**Hand-over note: toy camera quadcopter with propeller guards**

The customer is a toy importer. He wants a boxed quadcopter for beginners aged 14 and up, who will fly it into walls and furniture. He plans 100,000 a year.

What he asks for:
- **Size:** ready to fly, within 380 x 380 mm and 65 mm high, to suit his carton.
- **Mass:** 110 g with its battery.
- **Flight:** 6 minutes' hover, budgeted at 17 W. On a full battery it must lift 1.3 times its own weight.
- **Battery:** one 3.7 V lithium polymer cell with a BT2.0 plug, which fits the chargers he already sells. The user changes it without tools.
- **Camera:** photos and films go onto a microSD card, also taken out without tools.
- **Control:** his present 2.4 GHz handset, range 30 m.
- **Knocks:** a flat wall, met from any side, must not reach the blades. A 1 m fall onto a hard floor, landing upright, should break nothing.
- **Safety:** a blocked propeller must be switched off within 1 second.
- **Use:** indoors and in calm, dry weather, 0 to 40 °C. It may spend the winter in a damp shed.
- **Looks:** black with red accents that can't wear off, and lights that show from below. No wires outside.
- **Repair:** users replace propellers and guards with a small screwdriver.

**Cost:** 12 euros ex works, without handset and charger. He was firm on this.

**Our side:** we are a plastics moulder with an assembly line. The tool room won't take on moulds with more than two side slides. The line works with hand drivers and small presses, and has no room for glue to cure.

# The design

## What hover, walls and falls ask for

I add up the masses first, since everything hangs on them: shells with inserts, door, feet and light lenses 52 g, motors 14, gears, shafts and carriers 10, propellers 9, guards 13, electronics 10, cell 16, screws 3. That is 127 g, or about 130 g with wires. The brief's 110 g is out of reach with guards and a camera, so I size the lift for 130 g.

- Hover: 0.130 x 9.81 / 4 = 0.32 N a rotor. For the structure I take 0.5 N a rotor.
- Energy: 17 W for 0.1 h is 1.7 Wh. A 650 mAh cell holds 3.7 x 0.65 = 2.4 Wh, so 6 minutes use 71% of it.
- A 1 m fall: 0.130 x 9.81 x 1 = 1.28 J.

## Large slow propellers or small fast ones

Ideal hover power is T^1.5 / √(2ρA). A 135 mm propeller needs 0.97 W at 0.32 N, and the figure grows as the diameter shrinks.

| Drive | Result | Verdict |
|---|---|---|
| 60 mm propellers straight on the motors | 17 x 135/60 x 0.85 (no gear loss) = 33 W; the cell is empty in 4.4 minutes | too short |
| 135 mm propellers straight on 7 mm brushed motors | the rotor needs 3.9 mN m, the motor gives 0.72 | can't hover |
| Brushless motors | four three-phase controllers as well | against the cost aim |
| 135 mm propellers, brushed motors, one gear stage | 17 W | chosen |

The rotors stand on a 162 mm square, which leaves 27 mm between neighbouring discs.

## One drive, used four times

A module 0.3 pair of 9 and 60 teeth gives 6.67 : 1 on 10.35 mm centres. The 7 x 20 mm motor gives 0.72 mN m lasting and 1.04 mN m at peak.

- Hover: 0.72 x 6.67 x 0.85 = 4.08 mN m, against 3.93 needed at 4,350 rpm. This is only 4% in hand on estimates, so the motors' heat in hover at 40 °C must be measured before release; if it is too high, the gear ratio must rise.
- Peak: about 5.8 mN m, which should turn the rotor at 5,280 rpm and lift 0.47 N.

The shaft is 1.98 mm steel in two oil-filled bronze bushes, 13 mm apart. The tooth force is 5.8 / 9 / cos 20° = 0.69 N. The lower bush carries 0.69 x 18.25 / 13 = 0.97 N on 4 mm², or 0.24 MPa at 0.55 m/s, which is light duty. Lift passes through the gear's hub into this bush and presses it against its shoulder.

One acetal carrier holds motor and bushes, so a single moulding sets the gear centres. It is clamped between the shells. Each motor turns about 2 W into heat, so its hump in the upper shell has slits.

## Arms that hide the wires

Tubular arms on a central body would add four pieces and their joints, and each drive would need a housing of its own. Two X-shaped shells, 1.0 mm above and 0.9 mm below, make body and hollow arms at once. Lift puts only 0.5 x 70 = 35 N mm on an arm 45 mm from the centre, so knocks govern the shells. Twelve screws from below join them, and the guards' four screws also reach through into the lower shell.

Paint would wear and needs labour. The red accents are separate mouldings, heat-staked from inside without glue.

## Guards only where a wall can reach

Full rings of the same radius would overlap, so the rotors would have to move apart. The extra rail alone weighs 9 g: 386 mm more of 2.9 mm rod, four times. I use arcs of 107° on the outward side instead. The rail lies level with the blades, and the nearest part of the guard is 17 mm from their tips.

An inward push of 1 N on a single spoke gives 21 N mm at its 3.7 x 2.1 mm section, roughly 10 MPa. It also bends the spoke's level part, which moves the rail in by about 21² x 50 / (1,300 x 2.3) = 7 mm. The rail therefore ties three spokes together to share a bump. At what speed a bump uses up the 17 mm must still be worked out, and the spokes thickened if the craft flies faster. Two pegs and one screw hold each guard.

## Getting cell and card out by hand

A hatch in the belly would open the floor that meets the ground in a hard landing. The cell slides in from the tail instead, into a smooth tunnel with an unbroken floor under the cell. The door's barb drops into a springy tongue of the floor, and a thumb frees it at an estimated 4 to 6 N. The supply leads have slack, so the plugs come 26 mm out and are parted in the open. The microSD socket lies behind the same door and pushes the card out 4 mm.

## Feet long enough to spare the cell

The lithium cell lies on the belly's floor, so the feet have to take the fall. At 40 N each, feet 15 mm long would leave 4.7 mm under the belly and absorb at best 0.75 J of the 1.28 J. These are 22 mm long and leave 11.7 mm: 4 x 40 N x 11.7 mm = 1.87 J at best, about half as much again as the fall brings.

A longer foot leans over sooner. I reckon it as a post of TPU (E about 35 MPa), clamped at its stub and free over 17.5 mm, which gives way at π²EI / 4L². Tapering from 7.2 to 5.2 mm it would hold only 16 N. It tapers from 8.2 to 7.0 mm instead, with I = 140 mm⁴ halfway: 9.87 x 35 x 140 / (4 x 17.5²) = 39 N. This is an estimate, so the drop test must show that the belly stays off the floor.

## Boards, leads and a blocked rotor

The flight board (41 x 35 x 0.8 mm) hangs in four silicone grommets, to keep vibration from its gyro. Motor and light leads run inside the arms. The 31 mm aerial is a quarter wave at 2.4 GHz.

A blocked motor would draw 5.9 A through 2 A plugs. Each motor's current is measured and held to 2 A, and all four stop after 0.3 s at that limit. The hand switch carries only 60 mA and works a transistor that cuts the rest. Its plug fits no other socket.

## Pieces and how they are made

At 100,000 a year, and four times that for the drive parts, moulds pay for every plastic piece.

| Piece | Material | Process | What that asks of the shape |
|---|---|---|---|
| Lower shell | ABS | injection moulded | two slides: lens bezel, cell bay |
| Upper shell | ABS | injection moulded | openings shut off against the core |
| Canopy insert, louvre panels | red ABS | injection moulded, staked | thin and even |
| Battery door | ABS | injection moulded | pivots and barb in one piece |
| Carrier, main gear | acetal | injection moulded | core pins ground to suit the press fits |
| Pinion | PA6 | injection moulded | gate in its closed end |
| Propellers A and B | PP | injection moulded | mirror-image moulds |
| Guard | PP | injection moulded | parting follows the spokes |
| Light lens | clear PC | injection moulded | flange held under its board |
| Foot | TPU | injection moulded | stripped off its core |
| Rotor shaft | stainless steel 304 | cut, knurled, drilled, ground | flat and cross hole near the end |
| Boards | FR4 | etched, placed, reflowed | flat, with holes for leads and mountings |

Motors, bushes, cell, lens module, sockets, switch, grommets and 34 screws are bought.

## Assembly and repair

1. Stake the red pieces to the upper shell, and build the four drives at the bench.
2. Lay light lenses, light boards and drives in the lower shell and screw them down.
3. Add camera, switch and flight board, and plug in the leads.
4. Hang the door, close the shells, drive the screws, push on the feet.
5. Fit guards and propellers. The cell goes in last.

A propeller or a guard comes off with one screw. Changing a motor means taking off propellers and guards and opening the shells.

## Check against the brief

| Target | Verdict |
|---|---|
| 380 x 380 x 65 mm | met: 341 x 341 x 64 mm |
| 110 g | missed: about 130 g. The 20 g too many are over a third of the 52 g in shells and fittings, so the importer must say before release whether he takes 130 g |
| 6 minutes at 17 W | to be tested; 71% of the cell on paper |
| Lift 1.3 times weight, full cell | to be tested; 4 x 0.47 / 1.28 = 1.5 |
| 3.7 V cell with BT2.0 plug; cell and card without tools | met in layout; the latch's force to be tested |
| Photos and films | to be tested |
| 30 m range with his handset | to be tested |
| Flat wall | met in shape: blades stay 21 mm behind the guards' outermost points; stiffness to be worked out and tested |
| 1 m fall | to be tested; on paper the feet absorb up to 1.87 J, against 1.28 J |
| Blocked propeller, 1 s | to be tested; set to 0.3 s |
| 0 to 40 °C, damp storage | to be tested, above all the press fits |
| Black and red, lights below, no wires outside | met: colours moulded in, a light window under each arm, all leads inside the shells |
| Propellers and guards by screwdriver | met: one screw each |
| 12 euros | not costed: bought parts, moulding and assembly must be priced before release; served by brushed motors, arms moulded with the body, and no paint |
| Two slides, no glue | met: two on the lower shell, red pieces staked; the line must say whether its small presses take heated tips |

Trade-off I accept:
- Lift falls to an estimated 1.22 times the weight at half charge with warm motors; the brief asks for 1.3 on a full cell.

Still open:
- Between two guards there is a 130 mm gap, so a chair leg can reach the blades. Either the importer agrees to this, or the arcs must grow until they nearly meet.
- Some creases in the shells stay sharp, and a hard knock may start a crack there. The dome's foot and the sharp roots of ribs and bosses in both shells must be rounded before the moulds are cut.

design.py (build123d, millimetres) builds the pieces and their assembly, and ends with product, the parts list, where each made piece names the folder of its shop programs. Its other words: bodies: what moves as one, the first standing still; joins: how the copies of a body hold; joints: a tree, each at 0 in the pose drawn; after: joints that move first; holds_by: the pair that keeps a setting, or hand, or load; loose: taken away before the rest moves; lifted: off the floor for this move; couples: gears, screws, belts and cables; cables: drawn only; order: each copy with the way it comes from, and how far; show: about six seconds of the product at work; comes_out: pulls right out; limbs: a latch, tab or flap that bends as part of its piece; yearly: how many are made in a year; spec: the ratings, loads, sizes and flows of such a product; turn: leaves its place by turning; drives: what moves each axis; tools: tool points with their payload; balances: it walks, flies, swims or balances; tolerances: datums, sizes and fits that matter, by piece. Part 1 of 2:

FILE: design.py
"""Toy camera quadcopter with propeller guards: four geared coreless drives in a two-piece X shell."""
import functools
import math

from build123d import *


# Heights (_H) count from the seam between the shells. On an arm, x runs outward from the middle of the craft.
SEAM_Z = 34  # above the floor; the feet leave 11.7 under the belly
WALL, LOWER_WALL, RIB, DRAFT, PLAY = 1.0, 0.9, 0.9, 1.0, 0.1
CORNER_R, CUP_ROOT_R, ROOT_R = 0.5, 0.3, 0.25  # inside corners: between walls, round the gear cups, and at the roots of bosses
ARMS = (225, 315, 45, 135)  # front right, front left, rear left, rear right
ROTOR_PITCH = 162
ROTOR_X = ROTOR_PITCH / math.sqrt(2)

# Hull: the rim and the foot of the flanks run outward from a waist as (radius, turn) or (length, 0)
WAIST, FLANK_WAIST = 35, 36
RIM = ((35, 28), (110, 9), (33.5, 0), (36, 28), (3, 0), (20, -20), (33, -8))
FLANK = ((37, 28), (60, 4), (20, 0), (140, 10), (11, 0), (26, -42), (10, 0))
BAND_H, BAND_ROUND, BAND_DRAFT = 3.7, 2, 2
FLANK_ANGLE, CROWN_H, CROWN_SLOPE = 37, 14.1, 0.085

# Top of the upper shell
DOME_AT, DOME_R, DOME_LONG = (0, 0.5, 3), 22, 27.5
PANEL_DEPTH, PANEL_LEDGE_X = 0.5, 31
PANEL_CORNERS = ((12, -3.3), (38, -3.3), (41, 7), (41.5, 11))
VENTS, VENT_SIZE, VENT_SLANT = ((31.4, 4.4), (34.4, 3.9)), (1, 5.4), -11
CANOPY_PROUD = 0.6
CANOPY_MIDDLE = (((-4.7, -11), (0, -16.4), (4.7, -11)), ((3.8, 18), (0, 20.5), (-3.8, 18)))
CANOPY_SIDE = ((7.8, -16), 1.6), ((13.4, -11), 5), ((13.3, 10), 8), ((11.6, 24), 1.3), ((7.6, 9), 8)  # corners and their radii
POD_ROOT_H = 2  # collar, hump and ramp rise from inside the pod
COLLAR_D, COLLAR_FOOT_D, COLLAR_H = 8.8, 9.4, 7.5
HUMP_D, HUMP_FOOT_D, HUMP_H, HUMP_EYE_D = 9.4, 12.8, 13.4, 2
HUMP_SLIT_Y, HUMP_SLIT_H = 3.2, 6.6  # the slits run out through the hump's rounded rim
RAMP_X, RAMP_W, RAMP_H, RAMP_HOLES, RAMP_HOLE_D = (82, 94.5), 4.8, 12.6, (89.6, 92.4), 1.3
LOUVRE_PANEL = ((45.3, 5.8), (73.7, 3.1), (78.4, 7.8), (55.3, 10.1), (50.8, 12.8), (47.5, 10.8))
LOUVRE_WINDOW = ((51.2, 6.2), (71, 4.4), (72.2, 7.4), (52.4, 9.4))  # behind the louvres
LOUVRE_FIRST, LOUVRE_PITCH, LOUVRES, LOUVRE_SIZE, LOUVRE_SLANT, LOUVRE_T = (52.4, 7.7), (4.6, -0.44), 5, (1, 3.6), -17, 0.9
LOUVRE_STUDS, LOUVRE_STAKE_H = ((49.6, 9.8), (74.6, 6)), 3.3
CANOPY_FLANGE_X, CANOPY_STUDS, CANOPY_STAKE_H = 14.5, ((-6.1, 0.5), (6.1, 0.5)), 20.8
STUD_D, STUD_HOLE_D, STAKE_D, STAKE_T, STAKE_BOSS_D = 1.3, 1.45, 2.4, 0.6, 3.3

# Underside
CUP_R, CUP_NOSE, CUP_FLOOR_R, CUP_H, BULGE_R = 11, 3.8, 10.7, -13.5, 5.7
CUP_VENTS, CUP_VENT_R = 6, (3.5, 8)
BELLY_W, BELLY_FRONT, BELLY_BACK, BELLY_H = 29, -34.1, 32.6, -22.3
BELLY_PANEL_W, BELLY_PANELS = 22, (((-21, -3.5), 0.9), ((3.5, 17), 0.7))  # (ends, depth), sunk to keep the floor even
CHIN_H, CHIN_BACK = -15, 6
LENS_H, BEZEL_D, BEZEL_OUT, LENS_HOLE_D = -10, 8.2, 1.1, 5.5
BAY_FRONT, BAY_SIZE, BAY_FLOOR_H, BAY_TAPER = -22.5, (26, 9), -20.3, 0.5  # at its front end; it widens toward the door
DECK_H, DECK_WINDOWS = -10, (((-12.6, 12.6), (-21.5, -12)), ((-12.6, 12.6), (-5, 7.5)), ((-12.6, 9.4), (14, 24)))  # the bay's roof
DOORWAY_Y, HINGE_Y, HINGE_H, PIVOT_D, DOOR_OPEN = 22, 33.2, -2.4, 2.2, 111
DOOR_W, DOOR_T, GRIP_H, GRIP_SIZE, CELL_STOP_X, CELL_STOP_HS = 26.4, 1.3, -9, (12, 2.5), -10.3, (-14.9, -12.4)
TONGUE_W, TONGUE_YS, TONGUE_SLIT, BARB_W, BARB_T, LATCH_BEND = 18, (22, 39.5), 1, 6, 1.1, 7  # the latch lets go at 4 to 6 N on its tab
FOOT_X, FOOT_SEAT_H, FOOT_D, FOOT_WALL, FOOT_STUB, FOOT_GRIP = 35, -12, (8.2, 7), 1.6, (4.6, 4.5), 0.2  # stub: (diameter, length)

# Screws for plastics as (diameter, length), and their bosses
SHELL_SCREW, SMALL_SCREW, GUARD_SCREW, HUB_SCREW = (1.7, 5), (1.4, 4), (1.4, 8), (1.2, 5.5)
SHELL_SCREWS, SHELL_SEAT_H = ((41, 9.6), (41, -9.6), (84, 0)), -1.2
BOSS_D, PILOT_D, WELL_D, SMALL_BOSS_D, SMALL_PILOT_D = 3.6, 1.35, 3.6, 3.1, 1.1
WALL_RIBS = ((19, 5), (38, 2.6), (56, 2.6), (76, 2.6))  # (way along the rim, depth)
GUIDE_H = 1.4  # of the tabs on these ribs; a boss that touches a rim is drawn as far past the seam, and ends with its shell

# Drive
MODULE, PINION_TEETH, GEAR_TEETH, SHIFT, BACKLASH, PINION_D = 0.3, 9, 60, 0.4, 0.1, 3.44
RATIO = GEAR_TEETH / PINION_TEETH
CENTRES = MODULE * (PINION_TEETH + GEAR_TEETH) / 2
MOTOR_X = ROTOR_X - CENTRES
MOTOR_D, MOTOR_L, MOTOR_H, MOTOR_SHAFT_D, MOTOR_SHAFT_L, MOTOR_LEAD_H = 7, 20, -8.1, 1, 3.1, 10.9
PINION_L, PINION_BORE, CAP_T = 3.2, 0.95, 0.6
GEAR_H, GEAR_T, GEAR_RIM_R, GEAR_HUB_D, GEAR_BORE = -11.2, 1.9, 7.5, 4.4, 1.95
SHAFT_D, SHAFT_L, SHAFT_POINT, KNURL_D, KNURL_L = 1.98, 35, 0.3, 2.04, 4  # the knurl is 0.09 tight in the gear
CROSS_H, CROSS_D, FLAT_Y, FLAT_L = 21.5, 1.3, 0.7, 5  # cross hole and flat lie near the end, where the shaft is least bent
BUSH_D, BUSH_BORE, BUSH_L, BUSH_HS, BUSH_SEAT_D = 4, 2.02, 2, (-6, 7), 3.94
POST_D, POST_BORE, SOCKET_D, SOCKET_BORE, SOCKET_H = 5.7, 3.1, 8.5, 6.92, 3.9
SOCKET_GRIP, CRUSH_R = 2.8, 0.5
PINION_BAND, SEAT_BAND, SOCKET_BAND, KNURL_BAND = (-0.04, 0.02), (-0.035, 0.035), (-0.06, 0.025), (-0.02, 0.02)  # limits of the press fits; the seats are the gear's and the bushes'
RING_R, RING_T, RING_SEATS, CARRIER_SPOKES, TAB_X, TAB_T = (9, 10.2), 2, (-50, 0, 50), (-108, -36, 36, 108), 96.3, 1.2

# Propeller
PROP_D, PROP_H, PROP_ANGLES = 135, 26.6, (-2.7, -44.2, -11, 5.5)
HUB_D, HUB_H, HUB_FLAT, SPINNER_D, SPINNER_H, SPINNER_EYE_D = 6.2, 9.3, 2.7, 6.6, 3.6, 1.3
HUB_BORE, HUB_PILOT_D = 2, 0.95
BLADE_ROOT = 4.3  # half the width at the hub
BLADE_WIDEST, BLADE_TIP = (11, 6.3, -13.4, 8.8), (5.2, -5.2, 1.2)  # radius; leading edge, trailing edge, droop
BLADE_T = ((1.5, 1.5), (0.8, 1.1), (0.75, 0.8))  # at edges and middle: hub, root, tip
BLADE_STATIONS = (0, 2, 4, 6, 8, 10, 12, 15, 19, 24, 31, 39, 47, 55, 62, 69)

# Guard, about its rotor's axis
RAIL_R, RAIL_H, RAIL_D, RAIL_SPAN, BALL_D = 87.5, 26, 2.9, 107, 5.8
SPOKE_ANGLES, SPOKE_W, SPOKE_T, SPOKE_BEND, SPOKE_LEAN = (-45, 0, 45), 3.7, 2.1, 13, 5
SPOKE_STUB, ROOT_BLEND, RAIL_BLEND, PLATE_ROUND = 18, 2.5, 5, 0.5
PLATE_T, PLATE_OUTER, PLATE_INNER = 2.3, (4.4, 10.6), (3.2, 6.3)  # (centre, radius)
GUARD_SCREW_R, GUARD_SEAT_H = 12.6, 4.9
GUARD_PEG, GUARD_PEG_D, GUARD_PEG_L = (2.2, 8.1), 1.6, 2

# Boards and bought units
FLIGHT_SIZE, FLIGHT_H, FLIGHT_POST, SPIGOT_D = (41, 35, 0.8), 0, (16.5, 13.5), 3.2
DAMPER_D, DAMPER_WAIST, DAMPER_FREE, DAMPER_L, FLANGE_D = 6.2, 4.4, 5.3, 2, 5  # grommets, drawn with each lip squeezed by a ninth
POST_TOP = FLIGHT_H + FLIGHT_SIZE[2] + DAMPER_L
MOTOR_SOCKET, LIGHT_SOCKET, CAMERA_SOCKET, SWITCH_SOCKET = (17.6, 6.2), (9.5, 14.6), (0, -14.6), (-17.6, 0, -90)
PIN_PITCH, PIN_HOLE_D, PIN_ASIDE, HEADER_W, HEADER_H, PLUG_TOP = 1.25, 0.5, 0.45, 3.2, 4.2, 5.4  # Molex PicoBlade 53047 and 51021
ZH_PITCH, ZH_HOLE_D, ZH_ASIDE, ZH_SIZE, ZH_PLUG_TOP = 1.5, 0.7, -0.45, (4.5, 3.5, 4.5), 5.6  # JST B2B-ZR and ZHR-2, for the switch alone: no other lead fits
PIGTAIL_X, PIGTAIL_D, FORK_YS, FORK_H = 12.2, 1.3, (18.5, 21.5), -6.6  # the supply lead, and the fork that takes its pull
SUPPLY_PADS, SUPPLY_HOLE_D, AERIAL_PAD, LEAD_HOLE_D = ((PIGTAIL_X, -2), (PIGTAIL_X, 2)), 1.1, (0, 15.6), 0.6
CAMERA_XS, CAMERA_YS, CAMERA_H, THIN_BOARD = (-10.5, 10.5), (-20, 31.2), -6, 0.8  # it lies parts down
CAMERA_MOUNTS, CAMERA_PADS = ((7.9, -8.6), (-7.9, 10.8)), ((9, 8.2), (9, 10), (9, 11.8))  # seen from its parts' side
CAMERA_POSTS = [(-x, y) for x, y in CAMERA_MOUNTS]
RIBBON_MOUTH, RIBBON_SOCKET, RIBBON_IN, RIBBON_LEVEL = -19.4, (15.1, 5.6, 2), 3.5, 0.7  # Hirose FH12-24S
RIBBON_W, RIBBON_TAIL, RIBBON_LOOP = 6, (12.5, 5.5, 0.3), (3.6, 3)  # 24 ways at 0.5 mm; its slack lies in a loop
CARD_Y, CARD_SOCKET, CARD_ASIDE, CARD_LEVEL = 22.5, (13.85, 15.95, 1.68), -0.4, 0.6  # Hirose DM3AT, push-push: a push of 0.8 throws the card 4 out
CARD_SIZE, CARD_RIDGE, CARD_END = (11, 15, 0.75), 1, 32.2  # microSD
LIGHT_XS, LIGHT_W, LIGHT_H, LIGHT_SCREW_X, LIGHT_PEG_X, LIGHT_PAD = (42.6, 80.7), 7, -4.5, 45.2, 78.7, (49.6, 1.3)
WINDOW_X, WINDOW_L, WINDOW_W, LIGHT_LENS_H, BOARD_HOLE_D, LIGHT_KEEPER_X = 64, 18, 5.6, -9.6, 1.6, 76
HOLDER_W, HOLDER_YS, BARREL_D, BARREL_L = 8, (-30.8, -27), 6.5, 2.2
CELL_SIZE, CELL_PLAY = (25, 42, 8.5), 0.6
SUPPLY_AT, SUPPLY_LS, SUPPLY_SIZE, SUPPLY_PITCH = (2, 30.5), (6, 6.5), (3.6, 5.6), 2  # BT2.0 socket and plug, stowed across the doorway
SUPPLY_OUT, SUPPLY_RISE = 26, 20  # how far and how steeply the pair is drawn out; each side has 41 of free lead
SWITCH_X, SWITCH_H, SWITCH_SIZE, SWITCH_PINS, SWITCH_PIN_L = -22.3, -10.8, (4.4, 8.6, 4.7), 2, 3
LEVER_W, LEVER_L, SWITCH_TRAVEL = 2, 6, 2.2  # the lever stands 4.6 out of the underside


def tan(angle):
    return math.tan(math.radians(angle))


def heading(angle):
    return Vector(1, 0).rotate(Axis.Z, angle)


def on_arms(*shapes):
    """Copies of an arm's features on all four arms."""
    return [shape.rotate(Axis.Z, arm) for arm in ARMS for shape in shapes]


def round_rotor(shape):
    """Copies of a rib at the seats of the carrier's ring."""
    return [shape.rotate(Axis.Z, angle).translate((ROTOR_X, 0)) for angle in RING_SEATS]


def both_sides(*points):
    return [(x, side * y) for x, y in points for side in (1, -1)]


def corners(x, y):
    """A point and its mirror images, in the order of the arms."""
    return [(-x, -y), (x, -y), (x, y), (-x, y)]


def peg(x, y, root, tip, d, draft=DRAFT):
    """A round boss or hole along z, of diameter d at its tip and wider toward its root."""
    way, high = Plane((x, y, root), z_dir=(0, 0, tip - root)), abs(tip - root)
    return Solid.make_cone(d / 2 + high * tan(draft), d / 2, high, way) if draft else Solid.make_cylinder(d / 2, high, way)


def wedge(*ends):
    """A flat-sided block between two level rectangles (x0, x1, y0, y1, z)."""
    a, b = ([(x0, y0, z), (x1, y0, z), (x1, y1, z), (x0, y1, z)] for x0, x1, y0, y1, z in ends)
    return Solid(Shell([Face(Wire.make_polygon(points)) for points in (a, b, *[(a[k - 1], a[k], b[k], b[k - 1]) for k in range(4)])]))


def pad(xs, ys, root, tip, draft=DRAFT):
    """A rib, block or pocket along z, of the given plan at its tip and wider toward its root."""
    (x0, x1), (y0, y1), grow = sorted(xs), sorted(ys), abs(tip - root) * tan(draft)
    return wedge((x0 - grow, x1 + grow, y0 - grow, y1 + grow, root), (x0, x1, y0, y1, tip))


def fore_and_aft(xs, zs, root, tip, draft=DRAFT / 2):
    """A rib or opening along y, of the given section at its tip and wider toward its root."""
    return pad(xs, zs, -root, -tip, draft).rotate(Axis.X, 90)


def about(middle, size):
    return middle - size / 2, middle + size / 2


def prism(face, low, high):
    return Solid.extrude(face.translate((0, 0, low)), (0, 0, high - low))


def turned(*profile):
    """A half section of (radius, height) points, revolved about z."""
    return Solid.revolve(Face(Wire.make_polygon([(r, 0, z) for r, z in profile])), 360, Axis.Z)


def chain(point, angle, legs, inset=0.0):
    """Tangent lines and arcs, shifted to their right by inset: the edges, the end point and the heading there."""
    point, edges = point + heading(angle - 90) * inset, []
    for size, turn in legs:
        if turn:
            arm = heading(angle - 90) * (math.copysign(size, turn) + inset)
            middle, end = (point - arm + arm.rotate(Axis.Z, a) for a in (turn / 2, turn))
            edges.append(Edge.make_three_point_arc(point, middle, end))
        else:
            end = point + heading(angle) * size
            edges.append(Edge.make_line(point, end))
        point, angle = end, angle + turn
    return edges, point, angle


# ---------------------------------------------------------------- skin


def rim(inset, z):
    """The X-shaped outline of the hull."""
    _, start, angle = chain(heading(45) * WAIST, -45, RIM[:1])
    _, shoulder, last = chain(start, angle, RIM[1:])
    tip = (shoulder.Y / math.cos(math.radians(last)), -2 * (90 + last))
    edges, _, _ = chain(start, angle, [*RIM[1:], tip, *RIM[:0:-1], (RIM[0][0], 2 * RIM[0][1])], inset)
    return Wire(on_arms(*edges)).translate((0, 0, z))


def flank_cut(inset):
    """What lies above the sloping flank between two arms."""
    _, end, last = chain(heading(45) * FLANK_WAIST, -45, FLANK)
    legs, wires, far = [*FLANK[:0:-1], (FLANK[0][0], 2 * FLANK[0][1]), *FLANK[1:]], [], ROTOR_PITCH
    for z in (-2, CROWN_H + 1):
        back = (z - BAND_H) / tan(FLANK_ANGLE) + inset / math.sin(math.radians(FLANK_ANGLE))
        edges, tail, _ = chain(Vector(end.Y, end.X), -90 - last, legs, back)
        outside = Wire.make_polygon([tail, (far, tail.Y), (far, far), (tail.Y, far), (tail.Y, tail.X)], close=False)
        wires.append(Wire([*edges, *outside.edges()]).translate((0, 0, z)))
    return Solid.make_loft(wires, ruled=True)


def crown(inset):
    """The flat cone that tops the hull; inset is the depth under the outside."""
    reach = ROTOR_X + 20
    return turned((0, -1.5), (reach, -1.5), (reach, CROWN_H - inset - reach * CROWN_SLOPE), (0, CROWN_H - inset))


def mid_wall(r):
    """Height of the middle of the crown's wall at r from the centre; the lower shell's floor mirrors it."""
    return CROWN_H - abs(r) * CROWN_SLOPE - WALL / 2


@functools.cache
def hull(inset):
    """Half the hull, from the seam up; an inner one reaches past the seam."""
    with BuildPart() as roof:
        add(crown(inset))
        for cut in on_arms(flank_cut(inset)):
            add(cut, mode=Mode.SUBTRACT)
    with BuildPart() as body:
        add(prism(Face(rim(inset - 0.15, 0)), -2.5, BAND_H - inset))
        fillet(body.edges().group_by(Axis.Z)[-1], BAND_ROUND - inset / 2)
        add(roof.part)
        add(Solid.make_loft([rim(inset + z * tan(BAND_DRAFT), z) for z in (-inset, CROWN_H + 1)], ruled=True), mode=Mode.INTERSECT)
    return body.part


@functools.cache
def dome(inset):
    with BuildPart() as body:
        with BuildSketch(Plane.YZ):
            with Locations(DOME_AT[1:]):
                Ellipse(DOME_LONG - inset, DOME_R - inset)
                Rectangle(3 * DOME_LONG, 2 * DOME_R, align=(Align.CENTER, Align.MIN), mode=Mode.SUBTRACT)
        revolve(axis=Axis(DOME_AT, (0, 1, 0)))
        split(bisect_by=Plane.XY.offset(DOME_AT[2] + 4))
    return body.part


def sunk_panel(inset):
    """What is taken off crown and flank on one side of the dome."""
    rear = [Vector(x, -y).rotate(Axis.Z, 45) for x, y in PANEL_CORNERS]
    front = [Vector(p.X, -p.Y) for p in rear]
    with BuildSketch() as plan:
        with BuildLine():
            Polyline(*rear[::-1], *front)
            ThreePointArc(front[-1], (PANEL_LEDGE_X, 0), rear[-1])
        make_face()
        if inset:
            offset(amount=inset, kind=Kind.INTERSECTION)
    floor = crown(inset + PANEL_DEPTH).cut(flank_cut(inset + PANEL_DEPTH).rotate(Axis.Z, -45))
    return prism(plan.face(), 2, CROWN_H + 2).cut(floor)


def turret(x, foot_d, top_d, high, rim_r, inset):
    """A round tower on a pod: outside, its foot flares into the deck; inside, its roof has a round corner."""
    root, top, foot, deck = POD_ROOT_H - inset / 2, high - inset, foot_d / 2 - inset, BAND_H - PLAY / 3
    waist = foot - (foot_d - top_d) / 2 * (deck - root) / (top - root)
    flare = [(foot, root)] if inset else [(waist + CORNER_R, root), (waist + CORNER_R, deck), (waist, deck)]
    with BuildPart() as tower:
        with BuildSketch(Plane.XZ) as half:
            Polygon((0, root), *flare, (top_d / 2 - inset, top), (0, top), align=None)
            if rim_r or inset:
                fillet(half.vertices().group_by(Axis.Y)[-1].sort_by(Axis.X)[-1], max(rim_r - inset, CORNER_R))
            if not inset:
                fillet(half.vertices().group_by(Axis.Y)[1].sort_by(Axis.X)[0], CORNER_R)
        revolve(axis=Axis.Z)
    return tower.part.translate((x, 0))


def pod_ridges(inset):
    """The ramp over the motor's leads and the bridge from the hump to the collar; the room under them has round corners."""
    root = POD_ROOT_H - inset / 2
    plans = ((RAMP_X[0] + inset, root, RAMP_W / 2 + 0.3 - inset), (RAMP_X[1] + 0.35 * inset, RAMP_H - inset, RAMP_W / 2 - inset))
    ramp = wedge(*[(x, MOTOR_X, -y, y, z) for x, z, y in plans])
    bridge = pad((MOTOR_X + 2, ROTOR_X), about(0, RAMP_W - 2 * inset), root, COLLAR_H - 0.6 - inset, 3)
    if inset == WALL:
        ramp = ramp.fillet(CORNER_R, [e for e in ramp.edges() if e.center().Z > root + 1 and e.center().X < MOTOR_X - 1])
        bridge = bridge.fillet(CORNER_R, bridge.edges().group_by(Axis.Z)[-1].filter_by(Axis.X))
    return ramp, bridge


@functools.cache
def upper_skin(inset):
    """The upper shell as one solid: its outside at inset 0, its room at the wall's thickness."""
    panel = sunk_panel(inset)
    hump, collar = turret(MOTOR_X, HUMP_FOOT_D, HUMP_D, HUMP_H, 1.5, inset), turret(ROTOR_X, COLLAR_FOOT_D, COLLAR_D, COLLAR_H, 0, inset)
    with BuildPart() as skin:
        add(hull(inset))
        add([panel, panel.rotate(Axis.Z, 180)], mode=Mode.SUBTRACT)
        add(on_arms(*pod_ridges(inset)))
        if not inset:
            fillet(skin.edges(Select.NEW), CORNER_R)
        add([dome(inset), *on_arms(hump, collar)])
    return skin.part


def pod_cup(inset):
    """The cup round a main gear, with the bulge for its motor."""
    with BuildPart() as cup:
        for z, nose, r in ((-2, CUP_NOSE, CUP_R), (CUP_H + inset, 0.4, CUP_FLOOR_R)):
            with BuildSketch(Plane.XY.offset(z)):
                SlotCenterPoint((ROTOR_X + nose / 2, 0), (ROTOR_X + nose, 0), 2 * (r - inset))
        loft(ruled=True)
        fillet(cup.edges().group_by(Axis.Z)[0], 1.4 - inset)
    with BuildPart() as bulge:
        add(peg(MOTOR_X, 0, -1.8, CUP_H + 0.3 + inset, 2 * (BULGE_R - inset), 3))
        fillet(bulge.edges().sort_by(Axis.Z)[0], 1.4 - inset)
    return cup.part.fuse(bulge.part)


def belly(inset):
    """The box under the hull that holds lens and cell."""
    chin = Vector(0, CHIN_H - BELLY_H, CHIN_BACK).normalized()
    with BuildPart() as box:
        add(pad(about(0, BELLY_W - 2 * inset), (BELLY_FRONT + inset, BELLY_BACK - inset), -2, BELLY_H + inset))
        split(bisect_by=Plane(Vector(0, BELLY_FRONT, CHIN_H) + chin * inset, z_dir=chin))
        fillet([e for e in box.edges() if e.center().Z < -3 and e.center().Y < BELLY_BACK - 2], 1.5 - inset)
    return box.part


@functools.cache
def lower_skin(inset):
    with BuildPart() as skin:
        add(hull(inset).mirror(Plane.XY))
        add(belly(inset))
        if not inset:
            fillet([e for e in skin.edges(Select.NEW) if abs(e.center().Y - BELLY_BACK) > 1 or abs(e.center().X) > BELLY_W / 2], CORNER_R)  # all round, but for the doorway
        add(on_arms(pod_cup(inset)))
        if not inset:
            fillet(skin.edges(Select.NEW), CUP_ROOT_R)
            upright = [e for e in skin.edges().filter_by(GeomType.BSPLINE) if e.bounding_box().size.Z > BULGE_R]
            fillet([e for e in upright if MOTOR_X < math.hypot(e.center().X, e.center().Y) < MOTOR_X + BULGE_R / 2], CORNER_R)  # between cups and bulges
            add(on_arms(foot_stub()))
            fillet(skin.edges(Select.NEW), ROOT_R)
    return skin.part


# ---------------------------------------------------------------- upper shell and its inserts


def stud_end(x, y, seat, staked):
    """What stands under the seat of a stud: its head when staked, the same volume of stud before."""
    if staked:
        return peg(x, y, seat, seat - STAKE_T, STAKE_D, 0)
    return peg(x, y, seat, seat - STAKE_T * (STAKE_D / STUD_D) ** 2, STUD_D, 0)


def canopy_ribs(inset):
    """Plan of the three ribs on the dome, as prisms."""
    with BuildSketch() as middle:
        with BuildLine():
            front, back = (ThreePointArc(*points) for points in CANOPY_MIDDLE)
            Line(front @ 1, back @ 0)
            Line(back @ 1, front @ 0)
        make_face()
        offset(amount=-inset, kind=Kind.INTERSECTION)
    with BuildSketch() as side:
        with BuildLine():
            FilletPolyline(*[corner for corner, _ in CANOPY_SIDE], radius=[r for _, r in CANOPY_SIDE], close=True)
        make_face()
        offset(amount=-inset)
    low, high = CROWN_H - 6, DOME_AT[2] + DOME_R + 2
    right = prism(side.face(), low, high)
    return [prism(middle.face(), low, high), right, right.mirror(Plane.YZ)]


def hump_slits():
    return [pad(about(MOTOR_X, 1), (side * HUMP_SLIT_Y, side * HUMP_FOOT_D), HUMP_H + 0.5, HUMP_SLIT_H) for side in (1, -1)]


def upper_openings():
    """Slots, vents and holes that pass straight through the upper shell's wall."""
    with BuildSketch() as arm:
        for side in (1, -1):
            Polygon(*[(x, side * y) for x, y in LOUVRE_WINDOW][::side], align=None)
        with Locations([(x, 0) for x in RAMP_HOLES]):
            Circle(RAMP_HOLE_D / 2)
        with Locations((MOTOR_X, 0)):
            Circle(HUMP_EYE_D / 2)
        with Locations((ROTOR_X, 0)):
            Circle(POST_D / 2 + 0.15)
            with Locations(both_sides(GUARD_PEG)):
                Circle(GUARD_PEG_D / 2 + PLAY)
            with Locations((GUARD_SCREW_R, 0)):
                Circle(GUARD_SCREW[0] / 2 + PLAY)
        with Locations(both_sides(*LOUVRE_STUDS)):
            Circle(STUD_HOLE_D / 2)
    with BuildSketch() as vents:
        with Locations([Rot(0, 0, 45) * Pos(x, -y) for x, y in VENTS]):
            Rectangle(*VENT_SIZE, rotation=-VENT_SLANT)
        mirror(about=Plane.XZ)
        mirror(about=Plane.YZ)
    return [*canopy_ribs(-PLAY / 2), *[prism(face, -1, HUMP_H + 1) for face in [*on_arms(*arm.faces()), *vents.faces()]]]


@functools.cache
def upper_moulding():
    """The upper shell up to the seat of its two canopy studs."""
    tip = ROTOR_X + GUARD_SCREW_R
    *inner, outer = [peg(x, y, CROWN_H, 0, BOSS_D) for x, y in SHELL_SCREWS]
    bosses = [peg(x, y, CROWN_H, LOUVRE_STAKE_H, STAKE_BOSS_D) for x, y in both_sides(*LOUVRE_STUDS)]
    bosses += [peg(tip, 0, BAND_H, -GUIDE_H, BOSS_D), pad((tip, tip + 5), about(0, BOSS_D - 1), BAND_H, -GUIDE_H)]
    bosses += round_rotor(pad((RING_R[0] + PLAY, RING_R[1] + 5), about(0, RIB), BAND_H, -GUIDE_H))  # clamp the carrier's ring
    keeper_x = SWITCH_X - (SWITCH_SIZE[0] - RIB) / 2 + 2 * PLAY
    switch_keeper = pad(about(keeper_x, RIB), about(0, SWITCH_SIZE[1] / 2), mid_wall(keeper_x) - PANEL_DEPTH, SWITCH_H + SWITCH_SIZE[2] + PLAY, DRAFT / 2)
    with BuildPart() as room:
        add(upper_skin(WALL))
        add(on_arms(outer, *bosses), mode=Mode.SUBTRACT)
        fillet(room.edges(Select.NEW), ROOT_R)
        add(on_arms(*inner), mode=Mode.SUBTRACT)
    with BuildPart() as shell:
        add(upper_skin(0))
        add(room.part, mode=Mode.SUBTRACT)
        add([*upper_openings(), *on_arms(*hump_slits(), *[peg(x, y, -1, SHELL_SCREW[1] + SHELL_SEAT_H + 0.8, PILOT_D, 0) for x, y in SHELL_SCREWS])], mode=Mode.SUBTRACT)
        # keepers over the lens holder, the switch, the door's pivots and the light boards' free ends, and the canopy's studs
        keepers = [peg(0, sum(HOLDER_YS) / 2, CROWN_H, LENS_H + HOLDER_W / 2 + PLAY, 2)]
        keepers += [pad(about(side * (BELLY_W - RIB) / 2, RIB), about(HINGE_Y, PIVOT_D - 0.2), CROWN_H, HINGE_H + PIVOT_D / 2 + PLAY) for side in (1, -1)]
        studs = [peg(x, y, DOME_AT[2] + DOME_R, CANOPY_STAKE_H, STUD_D, 0) & dome(WALL / 2) for x, y in CANOPY_STUDS]
        add([switch_keeper, *on_arms(peg(LIGHT_KEEPER_X, 0, mid_wall(LIGHT_KEEPER_X), LIGHT_H + THIN_BOARD + PLAY, 2))])
        add(studs + [keeper.cut(flank_cut(WALL / 2).rotate(Axis.Z, 45 if keeper.center().Y > 0 else 225)) for keeper in keepers])
    return shell.part


def make_upper_shell(staked=True):
    with BuildPart() as shell:
        add(upper_moulding())
        add([stud_end(x, y, CANOPY_STAKE_H, staked) for x, y in CANOPY_STUDS])
    return shell.part


def canopy_plan(z):
    """The insert's flange, which lies under the dome round the three ribs."""
    (_, front, _), (_, back, _) = CANOPY_MIDDLE
    edge = [(0, front[1] - 1), (9, front[1]), (CANOPY_FLANGE_X, -10.5), (CANOPY_FLANGE_X, 9), (12.2, 18.6), (3, back[1] + 1)]
    with BuildSketch(Plane.XY.offset(z)) as plan:
        Polygon(*edge, *[(-x, y) for x, y in edge[:0:-1]], align=None)
        offset(amount=(CROWN_H - z) * tan(DRAFT), kind=Kind.INTERSECTION)
    return plan.sketch.wire()


def make_canopy_insert():
    under = WALL + PLAY / 2
    with BuildPart() as insert:
        add(Solid.make_loft([canopy_plan(z) for z in (0, 2 * DOME_R)], ruled=True) & dome(under))
        add([rib & dome(-CANOPY_PROUD) for rib in canopy_ribs(PLAY / 2)])
        add(dome(under + WALL), mode=Mode.SUBTRACT)
        split(bisect_by=Plane.XY.offset(CROWN_H - 3))
        add([rib & dome(WALL - CANOPY_PROUD + PLAY / 2) for rib in canopy_ribs(WALL + PLAY / 2)], mode=Mode.SUBTRACT)
        add([peg(x, y, DOME_AT[2] + DOME_R, CANOPY_STAKE_H, STAKE_BOSS_D - 0.2, 0) & dome(under + WALL / 2) for x, y in CANOPY_STUDS])
        add([peg(x, y, 2 * DOME_R, 0, STUD_HOLE_D, 0) for x, y in CANOPY_STUDS], mode=Mode.SUBTRACT)
    return insert.part


def make_louvre_panel_left(staked=True):
    with BuildPart() as panel:
        with BuildSketch():
            Polygon(*LOUVRE_PANEL, align=None)
            fillet(vertices(), 0.6)
            with Locations([Vector(LOUVRE_FIRST) + Vector(LOUVRE_PITCH) * k for k in range(LOUVRES)]):
                Rectangle(*LOUVRE_SIZE, rotation=LOUVRE_SLANT, mode=Mode.SUBTRACT)
        extrude(amount=CROWN_H)
        add(flank_cut(-0.02), mode=Mode.INTERSECT)
        add([peg(x, y, CROWN_H, LOUVRE_STAKE_H, STUD_D, 0) for x, y in LOUVRE_STUDS])
        add(flank_cut(-0.02 - LOUVRE_T), mode=Mode.SUBTRACT)
        add([stud_end(x, y, LOUVRE_STAKE_H, staked) for x, y in LOUVRE_STUDS])
    return panel.part


def make_louvre_panel_right(staked=True):
    with BuildPart() as panel:
        add(make_louvre_panel_left(staked))
        mirror(about=Plane.XZ, mode=Mode.REPLACE)
    return panel.part


# ---------------------------------------------------------------- lower shell, door and feet


def wall_ribs(near, far, root, tip):
    """Ribs square to the rim of one arm; far=None gives each its own depth."""
    edge, ribs = Wire(chain(heading(45) * WAIST, -45, RIM)[0]), []
    for way, depth in WALL_RIBS:
        at, along = edge.position_at(way / edge.length), edge.tangent_at(way / edge.length)
        rib = pad(about(0, RIB), (-near, -(far or depth)), root, tip).moved(Location(Plane(at, x_dir=along, z_dir=(0, 0, 1))))
        ribs += [rib, rib.mirror(Plane.XZ)]
    return ribs


def cradle(xs, ys, seat, top, gap):
    """Two U-shaped ends, gap apart along y, that take a box from above."""
    block = pad((xs[0] - WALL - PLAY, xs[1] + WALL + PLAY), (ys[0] - WALL - PLAY, ys[1] + WALL + PLAY), BELLY_H, top)
    pocket = pad((xs[0] - PLAY, xs[1] + PLAY), (ys[0] - PLAY, ys[1] + PLAY), top + 1, seat, DRAFT / 2)
    return block.cut(pocket, pad((xs[0] - 3, xs[1] + 3), about(0, gap), top + 1, BELLY_H - 1, DRAFT / 2))


def slot_taper(length, width, root, tip):
    """An oblong boss or opening at an arm's light, of the given plan at its tip."""
    with BuildPart() as slot:
        for z, grow in ((root, 2 * abs(tip - root) * tan(DRAFT)), (tip, 0)):
            with BuildSketch(Plane((WINDOW_X, 0, z))):
                SlotOverall(length + grow, width + grow)
        loft(ruled=True)
    return slot.part


def bay_floor(y):
    return BAY_FLOOR_H - (y - BAY_FRONT) * tan(BAY_TAPER)


def bay():
    """The cell's smooth, closed tunnel and the doorway behind it, open toward the tail."""
    wide, high = BAY_SIZE
    tunnel = fore_and_aft(about(0, wide), (BAY_FLOOR_H, BAY_FLOOR_H + high), ROTOR_X, BAY_FRONT, BAY_TAPER)
    tunnel = tunnel.fillet(CORNER_R, [e for e in tunnel.edges() if e.center().Y < ROTOR_X - 1])
    doorway = fore_and_aft(about(0, wide + 2 * (DOORWAY_Y - BAY_FRONT) * tan(BAY_TAPER)), (DECK_H - 3, 1), ROTOR_X, DOORWAY_Y, BAY_TAPER)
    return tunnel.fuse(doorway)


def openings_from_above():
    """Windows in the bay's roof, the slot for the switch's lever, the light windows, and the hollows of the feet's stubs."""
    windows = [pad(xs, ys, DECK_H + 1, DECK_H - 2) for xs, ys in DECK_WINDOWS]
    slot = pad(about(SWITCH_X, LEVER_W + 4 * PLAY), about(0, LEVER_W + SWITCH_TRAVEL + 4 * PLAY), SWITCH_H + 1, -CROWN_H)
    hollow = peg(FOOT_X, 0, FOOT_SEAT_H + 3, FOOT_SEAT_H - FOOT_STUB[1] + WALL, FOOT_STUB[0] - 2 * WALL - 0.2)
    hollow = hollow.fillet(CORNER_R, hollow.edges().sort_by(Axis.Z)[:1])
    return [*windows, slot, *on_arms(slot_taper(WINDOW_L, WINDOW_W, LIGHT_H, LIGHT_LENS_H - 1), hollow)]


def openings_from_below():
    """The belly's sunk panels, the slits and the catch of the latch tongue, which lie behind the cell, and wells for the screw heads."""
    under, over, inner = BELLY_H - 1, BAY_FLOOR_H, HINGE_Y - WALL / 2
    panels = [pad(about(0, BELLY_PANEL_W), ys, under, BELLY_H + depth, 30) for ys, depth in BELLY_PANELS]
    panels = [panel.fillet(CORNER_R, panel.edges().group_by(Axis.Z)[-1]) for panel in panels]
    slits = [pad((side * TONGUE_W / 2, side * (TONGUE_W / 2 + TONGUE_SLIT)), (TONGUE_YS[0], TONGUE_YS[1] + 1), under, over) for side in (1, -1)]
    catch = pad(about(0, BARB_W + 6 * PLAY), (inner - 3 * PLAY, inner + DOOR_T + PLAY), under, over)
    return [*panels, *slits, catch, *on_arms(*[peg(x, y, -CROWN_H, SHELL_SEAT_H, WELL_D) for x, y in SHELL_SCREWS])]


def foot_stub():
    """The shoulder on which a foot stands, and the stub over which it is stretched."""
    r, end, seat = FOOT_STUB[0] / 2, FOOT_SEAT_H - FOOT_STUB[1], FOOT_D[0] / 2
    stub = turned((0, end), (r - 0.4, end), (r, end + 0.6), (r, FOOT_SEAT_H), (seat, FOOT_SEAT_H), (seat + 0.15, -mid_wall(FOOT_X)), (0, -mid_wall(FOOT_X)))
    root = stub.edges().filter_by(GeomType.CIRCLE).filter_by_position(Axis.Z, *about(FOOT_SEAT_H, PLAY)).sort_by(SortBy.RADIUS)[:1]
    return stub.fillet(ROOT_R, root).translate((FOOT_X, 0))


def latch_tab():
    """The end of the floor's tongue, behind the door: a thumb presses it down to free the door."""
    with BuildPart() as tab:
        with BuildSketch(Plane((0, sum(TONGUE_YS) / 2, BELLY_H))):
            RectangleRounded(TONGUE_W + TONGUE_SLIT, TONGUE_YS[1] - TONGUE_YS[0], 3)
        extrude(amount=BAY_FLOOR_H - BELLY_H)
    return tab.part


def lens_bore(d, start, end):
    return Solid.make_cylinder(d / 2, start - end, Plane((0, start, LENS_H), z_dir=(0, -1, 0)))


def arm_bosses():
    """The screw wells of one arm of the lower shell, the boss for its carrier's tab, and the seats of its light."""
    bosses = [peg(x, y, -CROWN_H, GUIDE_H, WELL_D + 2 * LOWER_WALL) for x, y in SHELL_SCREWS] + [peg(TAB_X, 0, CUP_H, 0, SMALL_BOSS_D)]
    bosses += [slot_taper(WINDOW_L + 2 * WALL + 0.2, WINDOW_W + 2 * WALL + 0.2, -CROWN_H, LIGHT_H - WALL), peg(LIGHT_SCREW_X, 0, -CROWN_H, LIGHT_H, SMALL_BOSS_D)]
    return bosses


def arm_ribs():
    """Ribs inside one arm of the lower shell, with the guard screw's boss and the light board's peg, which they brace."""
    tip = ROTOR_X + GUARD_SCREW_R
    step = pad((RING_R[0] + 0.7, RING_R[1] + 5), about(0, RIB), CUP_H, -RING_T).fuse(pad((RING_R[1] + PLAY, RING_R[1] + 5), about(0, RIB - 0.1), -RING_T - 1, -0.3))
    ribs = wall_ribs(-1, None, -CROWN_H, 0) + round_rotor(step)
    ribs += [peg(tip, 0, CUP_H, 0, SMALL_BOSS_D), pad((tip, tip + 5), about(0, SMALL_BOSS_D - 1), CUP_H, 0)]
    ribs += [peg(LIGHT_PEG_X, 0, -CROWN_H, LIGHT_H, BOARD_HOLE_D + 1), pad((LIGHT_PEG_X, SHELL_SCREWS[-1][0]), about(0, 2), -CROWN_H, LIGHT_H - 0.5)]
    ribs += [peg(LIGHT_PEG_X, 0, LIGHT_H - 1, LIGHT_H + 1.5, BOARD_HOLE_D - 0.2)]
    return ribs


def bay_walls():
    """The block that the bay is cored from, and the cheeks of the doorway."""
    half = BELLY_W / 2
    cheeks = [pad((side * (half - 2), side * (half + PLAY)), (DOORWAY_Y + 2.5, WAIST + 8), DECK_H - 2.6, GUIDE_H) for side in (1, -1)]
    return [pad(about(0, BELLY_W - 0.6), (BAY_FRONT - LOWER_WALL, BELLY_BACK), BELLY_H, DECK_H), *cheeks]


def bay_fittings():
    """The camera board's posts, and the cradles of switch and lens."""
    wide, long, _ = SWITCH_SIZE
    fittings = [peg(x, y, DECK_H - 0.5, CAMERA_H, SMALL_BOSS_D) for x, y in CAMERA_POSTS]
    fittings += [cradle(about(SWITCH_X, wide), about(0, long), SWITCH_H, SWITCH_H + 3.5, long - 2)]
    fittings += [cradle(HOLDER_YS, about(0, HOLDER_W), LENS_H - HOLDER_W / 2, LENS_H + 2, BARREL_D + 0.2).rotate(Axis.Z, 90)]
    return fittings


def bay_ribs():
    """The pigtail's fork, and the ribs on which the flight board's grommets stand."""
    ribs = [pad(about(PIGTAIL_X + side * (PIGTAIL_D + RIB) / 2, RIB), FORK_YS, DECK_H - 0.5, FORK_H, DRAFT / 2) for side in (1, -1)]
    for x, y in corners(*FLIGHT_POST):
        lands = ((about(x, RIB), about(y, DAMPER_D)), ((x, x + math.copysign(DAMPER_D / 2, x)), about(y, RIB)))
        ribs += [pad(*land, -CROWN_H, FLIGHT_H - DAMPER_L) for land in lands]
    return ribs


def lower_holes():
    """Pilot and clearance holes, vents in the cups, and the notches for the door's pivots."""
    small = SMALL_SCREW[1] + 0.6
    holes = [peg(x, y, 1, SHELL_SEAT_H - 1, SHELL_SCREW[0] + 2 * PLAY, 0) for x, y in SHELL_SCREWS]
    pilots = ((ROTOR_X + GUARD_SCREW_R, GUARD_SEAT_H - GUARD_SCREW[1] - 0.6), (TAB_X, TAB_T - small), (LIGHT_SCREW_X, LIGHT_H + THIN_BOARD - small))
    holes += [peg(x, 0, 1, floor, SMALL_PILOT_D, 0) for x, floor in pilots]
    with BuildSketch() as vents:
        with Locations((ROTOR_X, 0)):
            Circle(CUP_VENT_R[1])
            Circle(CUP_VENT_R[0], mode=Mode.SUBTRACT)
            with PolarLocations(CUP_VENT_R[1] / 2, CUP_VENTS):
                Rectangle(CUP_VENT_R[1] + 1, 1.6, mode=Mode.SUBTRACT)
    holes = on_arms(*holes, *[prism(face, CUP_H - 1, CUP_H + 2) for face in vents.faces()])
    holes += [peg(x, y, CAMERA_H + 1, CAMERA_H + THIN_BOARD - small, SMALL_PILOT_D, 0) for x, y in CAMERA_POSTS]
    holes += [peg(x, y, POST_TOP + 1, POST_TOP - SHELL_SCREW[1] - 0.6, PILOT_D, 0) for x, y in corners(*FLIGHT_POST)]
    with BuildPart() as notch:
        with BuildSketch(Plane.YZ):
            SlotCenterPoint((HINGE_Y, 0), (HINGE_Y, HINGE_H), PIVOT_D + 2 * PLAY)
        extrude(amount=BELLY_W / 2 + 1, both=True)
    return [*holes, notch.part]


@functools.cache
def make_lower_shell():
    with BuildPart() as room:
        add(lower_skin(LOWER_WALL))
        for fittings, radius in ((bay_walls(), CORNER_R), ([*on_arms(*arm_bosses()), *bay_fittings()], ROOT_R)):
            add(fittings, mode=Mode.SUBTRACT)
            fillet([e for e in room.edges(Select.NEW) if e.center().Z < PLAY], radius)
        add([*on_arms(*arm_ribs()), *bay_ribs()], mode=Mode.SUBTRACT)
    with BuildPart() as shell:
        add(lower_skin(0))
        add([lens_bore(BEZEL_D, BELLY_FRONT, BELLY_FRONT - BEZEL_OUT), latch_tab()])
        add(room.part, mode=Mode.SUBTRACT)
        # tabs that guide the upper shell, and the flight board's posts
        add([*on_arms(*wall_ribs(WALL + 0.2, WALL + 1.5, 0, GUIDE_H)), *[peg(x, y, -mid_wall(math.hypot(x, y)), POST_TOP, SPIGOT_D, DRAFT / 2) for x, y in corners(*FLIGHT_POST)]])
        add(bay(), mode=Mode.SUBTRACT)
        add([*openings_from_above(), *openings_from_below(), *lower_holes(), lens_bore(LENS_HOLE_D, BELLY_FRONT + 1.5, BELLY_FRONT - 2)], mode=Mode.SUBTRACT)
    return shell.part


def make_battery_door():
    inner, tongue = HINGE_Y - WALL / 2, bay_floor(HINGE_Y)
    with BuildPart() as door:
        # the plate shuts against the floor's edge, on both sides of the tongue
        with BuildSketch(Plane.XZ.offset(-inner)):
            with Locations((0, BELLY_H)):
                Rectangle(DOOR_W, HINGE_H - BELLY_H, align=(Align.CENTER, Align.MIN))
                fillet(vertices().group_by(Axis.Y)[0], 1.5)
                RectangleRounded(TONGUE_W + TONGUE_SLIT, 2 * (tongue + 2 * PLAY - BELLY_H), 0.8, mode=Mode.SUBTRACT)
        extrude(amount=-DOOR_T)
        with Locations((0, HINGE_Y, HINGE_H)):
            Cylinder(PIVOT_D / 2, BELLY_W + 1, rotation=(0, 90, 0))
        # the barb rides over the tongue's tab and drops into its catch
        with BuildSketch(Plane.YZ):
            tip = tongue - BARB_T
            Polygon((inner, tongue + 1), (inner, tip + 0.4), (HINGE_Y - PLAY, tip), (inner + DOOR_T, tip), (inner + DOOR_T, tongue + 1), align=None)
        extrude(amount=BARB_W / 2, both=True)
        # a ledge to lift it by, and the rib that keeps the cell forward
        add(fore_and_aft(about(0, GRIP_SIZE[0]), about(GRIP_H, WALL), inner + DOOR_T, inner + DOOR_T + GRIP_SIZE[1], 2))
        add(fore_and_aft(about(CELL_STOP_X, DOOR_T), CELL_STOP_HS, inner, BAY_FRONT + CELL_SIZE[1] + CELL_PLAY))
    return door.part


def make_foot():
    """A hollow leg of TPU, 90 Shore A, stretched over its stub. It gives way at about 40 N, and so spares the shell."""
    shoulder, bore, tip = SEAM_Z + FOOT_SEAT_H, (FOOT_STUB[0] - FOOT_GRIP) / 2, FOOT_D[1] / 2
    with BuildPart() as foot:
        with BuildSketch(Plane.XZ):
            hollow = ((bore + 0.3, shoulder), (bore, shoulder - 0.4), (bore, shoulder - FOOT_STUB[1]), (tip - FOOT_WALL, FOOT_WALL), (0, FOOT_WALL))
            Polygon((0, 0), (tip, 0), (FOOT_D[0] / 2, shoulder), *hollow, align=None)
            fillet(vertices().group_by(Axis.Y)[0].sort_by(Axis.X)[-1], 1.2)
        revolve(axis=Axis.Z)
    return foot.part


def make_light_lens():
    length, width = WINDOW_L - 2 * PLAY, WINDOW_W - 2 * PLAY
    with BuildPart() as lens:
        add(slot_taper(length, width, LIGHT_H - WALL, LIGHT_LENS_H))
        fillet(lens.edges().group_by(Axis.Z)[0], 1.5)
        with BuildSketch(Plane((WINDOW_X, 0, LIGHT_H))):
            SlotOverall(WINDOW_L + 1.6, WINDOW_W + 1.6)
        extrude(amount=-WALL)
        add(slot_taper(length - 2 * WALL, width - 2 * WALL, LIGHT_H + 1, LIGHT_LENS_H + WALL), mode=Mode.SUBTRACT)
        fillet(lens.faces().filter_by(Plane.XY).sort_by(Axis.Z)[1].edges(), 0.6)
    return lens.part


# ---------------------------------------------------------------- drive, about the rotor's axis


def make_carrier():
    low, high, floor = BUSH_HS[0] + 0.2, BUSH_HS[1] + BUSH_L - 0.2, MOTOR_H - 0.8
    with BuildPart() as carrier:
        with BuildSketch():
            Circle(RING_R[1])
            Circle(RING_R[0], mode=Mode.SUBTRACT)
            with Locations([Rot(0, 0, angle) for angle in CARRIER_SPOKES]):
                Rectangle(sum(RING_R) / 2, 1.1, align=(Align.MIN, Align.CENTER))
        extrude(amount=-RING_T)
        add([peg(0, 0, 0, end, POST_D, DRAFT / 2) for end in (low, high)] + [peg(-CENTRES, 0, 0, end, SOCKET_D, DRAFT / 2) for end in (floor, SOCKET_H)])
        add([pad((-CENTRES, 0), about(0, RIB), 0, end, DRAFT / 2) for end in (low + 0.5, 2.2)])
        with BuildSketch():
            SlotCenterPoint(((TAB_X - ROTOR_X - CENTRES) / 2, 0), (-CENTRES, 0), 4)
        extrude(amount=TAB_T)
        with Locations((TAB_X - ROTOR_X, 0)):
            Hole(SMALL_SCREW[0] / 2 + PLAY)
        add(carrier_bores(), mode=Mode.SUBTRACT)
    return carrier.part


def carrier_bores():
    """Bush seats, and the motor's socket: it grips all round at its floor, and on three crush ribs up to its mouth."""
    seat, bore, low, high = BUSH_SEAT_D / 2, SOCKET_BORE / 2, BUSH_HS[0] + BUSH_L, BUSH_HS[1]
    post = turned((0, low - 2), (seat + 0.3, low - 2), (seat, low - 1.6), (seat, low), (POST_BORE / 2 + 0.05, low), (POST_BORE / 2, 0), (POST_BORE / 2 + 0.08, high), (seat, high), (seat, high + 1.6), (seat + 0.3, high + 2), (0, high + 2))
    socket = turned((0, MOTOR_H - 1), (PINION_D / 2 + 0.4, MOTOR_H - 1), (PINION_D / 2 + 0.4, MOTOR_H), (bore, MOTOR_H), (bore, MOTOR_H + SOCKET_GRIP), (bore + 0.08, SOCKET_H - 0.5), (bore + 0.3, SOCKET_H + 0.2), (0, SOCKET_H + 0.2))
    crush_ribs = [peg(bore + CRUSH_R - 0.015, 0, MOTOR_H, SOCKET_H - 1, 2 * CRUSH_R, 0).rotate(Axis.Z, angle) for angle in (0, 120, 240)]
    return [post, socket.cut(*crush_ribs).translate((-CENTRES, 0))]

def gear_outline(teeth, shift, outer):
    """Involute spur teeth, 20 degrees, with one tooth on +x."""
    pitch, pressure = MODULE * teeth / 2, math.radians(20)
    base, root = pitch * math.cos(pressure), pitch - MODULE * (1.35 - shift)
    involute = lambda a: math.tan(a) - a
    thick = MODULE * (math.pi / 2 + 2 * shift * math.tan(pressure)) - BACKLASH / 2
    half = lambda r: math.degrees(thick / (2 * pitch) + involute(pressure) - involute(math.acos(min(base / r, 1))))
    start, edges = max(base, root), []
    for k in range(teeth):
        at = lambda r, side, tooth=k: heading(360 * tooth / teeth + side * half(r)) * r
        for side in (-1, 1):
            edges.append(Edge.make_three_point_arc(*[at(r, side) for r in (start, (start + outer) / 2, outer)]))
            if root < start:
                edges.append(Edge.make_line(at(root, side), at(start, side)))
        edges += [Edge.make_line(at(outer, -1), at(outer, 1)), Edge.make_line(at(root, 1), at(root, -1, k + 1))]
    return Face(Wire(edges))


def blind_bore(d, floor, mouth):
    return turned((0, floor), (d / 2, floor), (d / 2, mouth - 0.3), (d / 2 + 0.15, mouth), (0, mouth))


def make_pinion():
    with BuildPart() as pinion:
        extrude(gear_outline(PINION_TEETH, SHIFT, PINION_D / 2), PINION_L, dir=(0, 0, 1))
        add(blind_bore(PINION_BORE, CAP_T, PINION_L), mode=Mode.SUBTRACT)
    return pinion.part


def make_main_gear():
    top, web = BUSH_HS[0] - PLAY - GEAR_H, (GEAR_T - RIB) / 2
    with BuildPart() as gear:
        extrude(gear_outline(GEAR_TEETH, -SHIFT, MODULE * (GEAR_TEETH / 2 + 1 - SHIFT)), GEAR_T, dir=(0, 0, 1))
        add([peg(0, 0, -1, web, 2 * GEAR_RIM_R), peg(0, 0, GEAR_T + 1, GEAR_T - web, 2 * GEAR_RIM_R)], mode=Mode.SUBTRACT)
        with PolarLocations(5, 6):
            Hole(1.7)
        add([peg(0, 0, GEAR_T / 2, end, GEAR_HUB_D) for end in (-0.8, top)])
        add(blind_bore(GEAR_BORE, 0, top), mode=Mode.SUBTRACT)
    return gear.part


def make_rotor_shaft():
    r, knurl = SHAFT_D / 2, KNURL_D / 2
    with BuildPart() as shaft:
        with BuildSketch(Plane.XZ):
            seat = ((0, 0), (knurl - SHAFT_POINT, 0), (knurl, SHAFT_POINT), (knurl, KNURL_L))
            Polygon(*seat, (r, KNURL_L), (r, SHAFT_L - SHAFT_POINT), (r - SHAFT_POINT, SHAFT_L), (0, SHAFT_L), align=None)
        revolve(axis=Axis.Z)
        # the flat turns the propeller to the cross hole, and carries its torque
        with Locations((0, FLAT_Y, SHAFT_L)):
            Box(2 * SHAFT_D, SHAFT_D, FLAT_L, align=(Align.CENTER, Align.MIN, Align.MAX), mode=Mode.SUBTRACT)
        with Locations(Plane.XZ.shift_origin((0, 0, CROSS_H - GEAR_H))):
            Hole(CROSS_D / 2)
    return shaft.part


def make_bush():
    with BuildPart() as bush:
        Cylinder(BUSH_D / 2, BUSH_L, align=(Align.CENTER, Align.CENTER, Align.MIN))
        Hole(BUSH_BORE / 2)
    return bush.part


def make_motor():
    """Can, bearing sleeve, magnet and brush cap of a 7 x 20 coreless motor; the front face is at z = 0."""
    r, bore = MOTOR_D / 2, MOTOR_SHAFT_D / 2 + 0.02
    with BuildPart() as can:
        with BuildSketch(Plane.XZ):
            outside = ((bore, 0), (r - 0.3, 0), (r, 0.3), (r, MOTOR_L - 1.8), (r - 0.1, MOTOR_L - 1.8), (r - 0.1, MOTOR_L - 0.4), (r - 0.4, MOTOR_L), (0, MOTOR_L))
            cap = ((0, 18.6), (1.1, 18.6), (1.1, 17), (r - 0.35, 17), (r - 0.35, 0.6))
            magnet = ((1.2, 0.6), (1.2, 2), (2.45, 2), (2.45, 14.8), (bore, 14.8), (bore, 13.3), (0.8, 13.3), (0.8, 1.5), (bore, 1.5))
            Polygon(*outside, *cap, *magnet, align=None)
        revolve(axis=Axis.Z)
    return can.part


def make_motor_rotor():
    """Shaft, commutator and copper cup."""
    r = MOTOR_SHAFT_D / 2
    with BuildPart() as rotor:
        with BuildSketch(Plane.XZ):
            Polygon((0, -MOTOR_SHAFT_L), (r - 0.1, -MOTOR_SHAFT_L), (r, 0.1 - MOTOR_SHAFT_L), (r, 15), (2.6, 15), (2.6, 1.2), (3, 1.2), (3, 16), (1, 16), (1, 18.2), (r, 18.2), (r, 18.55), (0, 18.55), align=None)
        revolve(axis=Axis.Z)
    return rotor.part


# ---------------------------------------------------------------- propeller and guard


def blade_curve(x, side):
    """Points across a blade at radius x, a little past both edges: on its back (1), face (-1) or camber line (0)."""
    widest, *root = BLADE_WIDEST
    out, twist = (x - widest) / (PROP_D / 2 - widest), math.sin(math.pi / 2 * min(x / widest, 1)) ** 2
    lead, trail, droop = (a + (b - a) * out for a, b in zip(root, BLADE_TIP))
    edge, middle = (hub + (inner + (tip - inner) * out - hub) * twist for hub, inner, tip in zip(*BLADE_T))
    points = []
    for s in (-0.1, 0.1, 0.3, 0.5, 0.7, 0.9, 1.1):
        half = (edge + (middle - edge) * math.sin(math.pi * max(min(s, 1), 0) ** 0.7)) / 2
        slope = 2 * droop * twist * s / (lead - trail)
        points.append(Vector(x, lead + (trail - lead) * s, PROP_H - BLADE_T[0][0] / 2 - droop * twist * s * s + side * half * math.hypot(1, slope)))
    return points


def fair(points):
    return Edge.make_spline(points, parameters=list(range(len(points))))


def blade():
    (widest, lead, trail, _), tip = BLADE_WIDEST, PROP_D / 2
    with BuildSketch() as plan:
        with BuildLine():
            root = Spline((0, -BLADE_ROOT), (5, -BLADE_ROOT - 1.8), (widest, trail), tangents=((1, 0), (0.55, -0.85)))
            end = ThreePointArc((tip - 0.5, BLADE_TIP[1]), (tip, 0), (tip - 0.5, BLADE_TIP[0]))
            nose = Spline((widest + 3, lead), (0, BLADE_ROOT), tangents=((-1, 0), (-1, 0)))
            for a, b in ((root, end), (end, nose), (nose, root)):
                Line(a @ 1, b @ 0)
        make_face()
        fillet(plan.vertices().group_by(Axis.X)[-1], 2.5)
        fillet(plan.vertices().sort_by(Axis.Y)[0], 1.2)
    sections = []
    for x in BLADE_STATIONS:
        back, face = blade_curve(x, 1), blade_curve(x, -1)[::-1]
        sections.append(Wire([fair(back), Edge.make_line(back[-1], face[0]), fair(face), Edge.make_line(face[-1], back[0])]))
    with BuildPart() as body:
        add(Solid.make_loft(sections))
        add(prism(plan.face(), HUB_H, PROP_H + 3), mode=Mode.INTERSECT)
    return body.part


def cross_pin(d, start, end):
    return Solid.make_cylinder(d / 2, end - start, Plane((0, start, CROSS_H), z_dir=(0, 1, 0)))


def hub_bore():
    """A D-shaped bore whose cone seats on the shaft's point: pushed home, the hub has its pilot in line with the cross hole."""
    top, r, eye, tip = GEAR_H + SHAFT_L, HUB_BORE / 2, SPINNER_EYE_D / 2, PROP_H + SPINNER_H
    cone = lambda radius: (radius, top - (radius - SHAFT_D / 2 + SHAFT_POINT))
    land, ramp = FLAT_Y + (HUB_BORE - SHAFT_D) / 2, top - FLAT_L + 0.3
    with BuildPart() as bore:
        add(turned((0, HUB_H), (r + 0.35, HUB_H), (r, HUB_H + 0.4), cone(r), cone(eye + 0.05), (eye, tip), (0, tip)))
        with BuildSketch(Plane.YZ):
            Polygon((r + PLAY, ramp), (r + PLAY, top), (land, top), (land, ramp + 0.8), align=None)
        extrude(amount=HUB_BORE, both=True, mode=Mode.SUBTRACT)
    return bore.part


@functools.cache
def make_propeller_a():
    """Turns anticlockwise, seen from above."""
    with BuildPart() as prop:
        add([blade(), blade().rotate(Axis.Z, 180), peg(0, 0, PROP_H - 0.7, HUB_H, HUB_D, DRAFT / 2)])
        with BuildSketch(Plane.XZ):
            with BuildLine():
                nose = ThreePointArc((SPINNER_D / 2, PROP_H - 0.6), (SPINNER_D / 2 - 0.6, PROP_H + SPINNER_H * 0.55), (SPINNER_EYE_D / 2 + 0.5, PROP_H + SPINNER_H))
                Polyline(nose @ 1, (0, PROP_H + SPINNER_H), (0, PROP_H - 0.6), nose @ 0)
            make_face()
        revolve(axis=Axis.Z)
        add(hub_bore(), mode=Mode.SUBTRACT)
        # cross screw and the flat under its head
        add([cross_pin(HUB_PILOT_D, -HUB_D, HUB_D), cross_pin(2 * HUB_SCREW[0] + 0.2, HUB_FLAT, HUB_D)], mode=Mode.SUBTRACT)
    return prop.part


def make_propeller_b():
    with BuildPart() as prop:
        add(make_propeller_a())
        mirror(about=Plane.YZ, mode=Mode.REPLACE)
    return prop.part
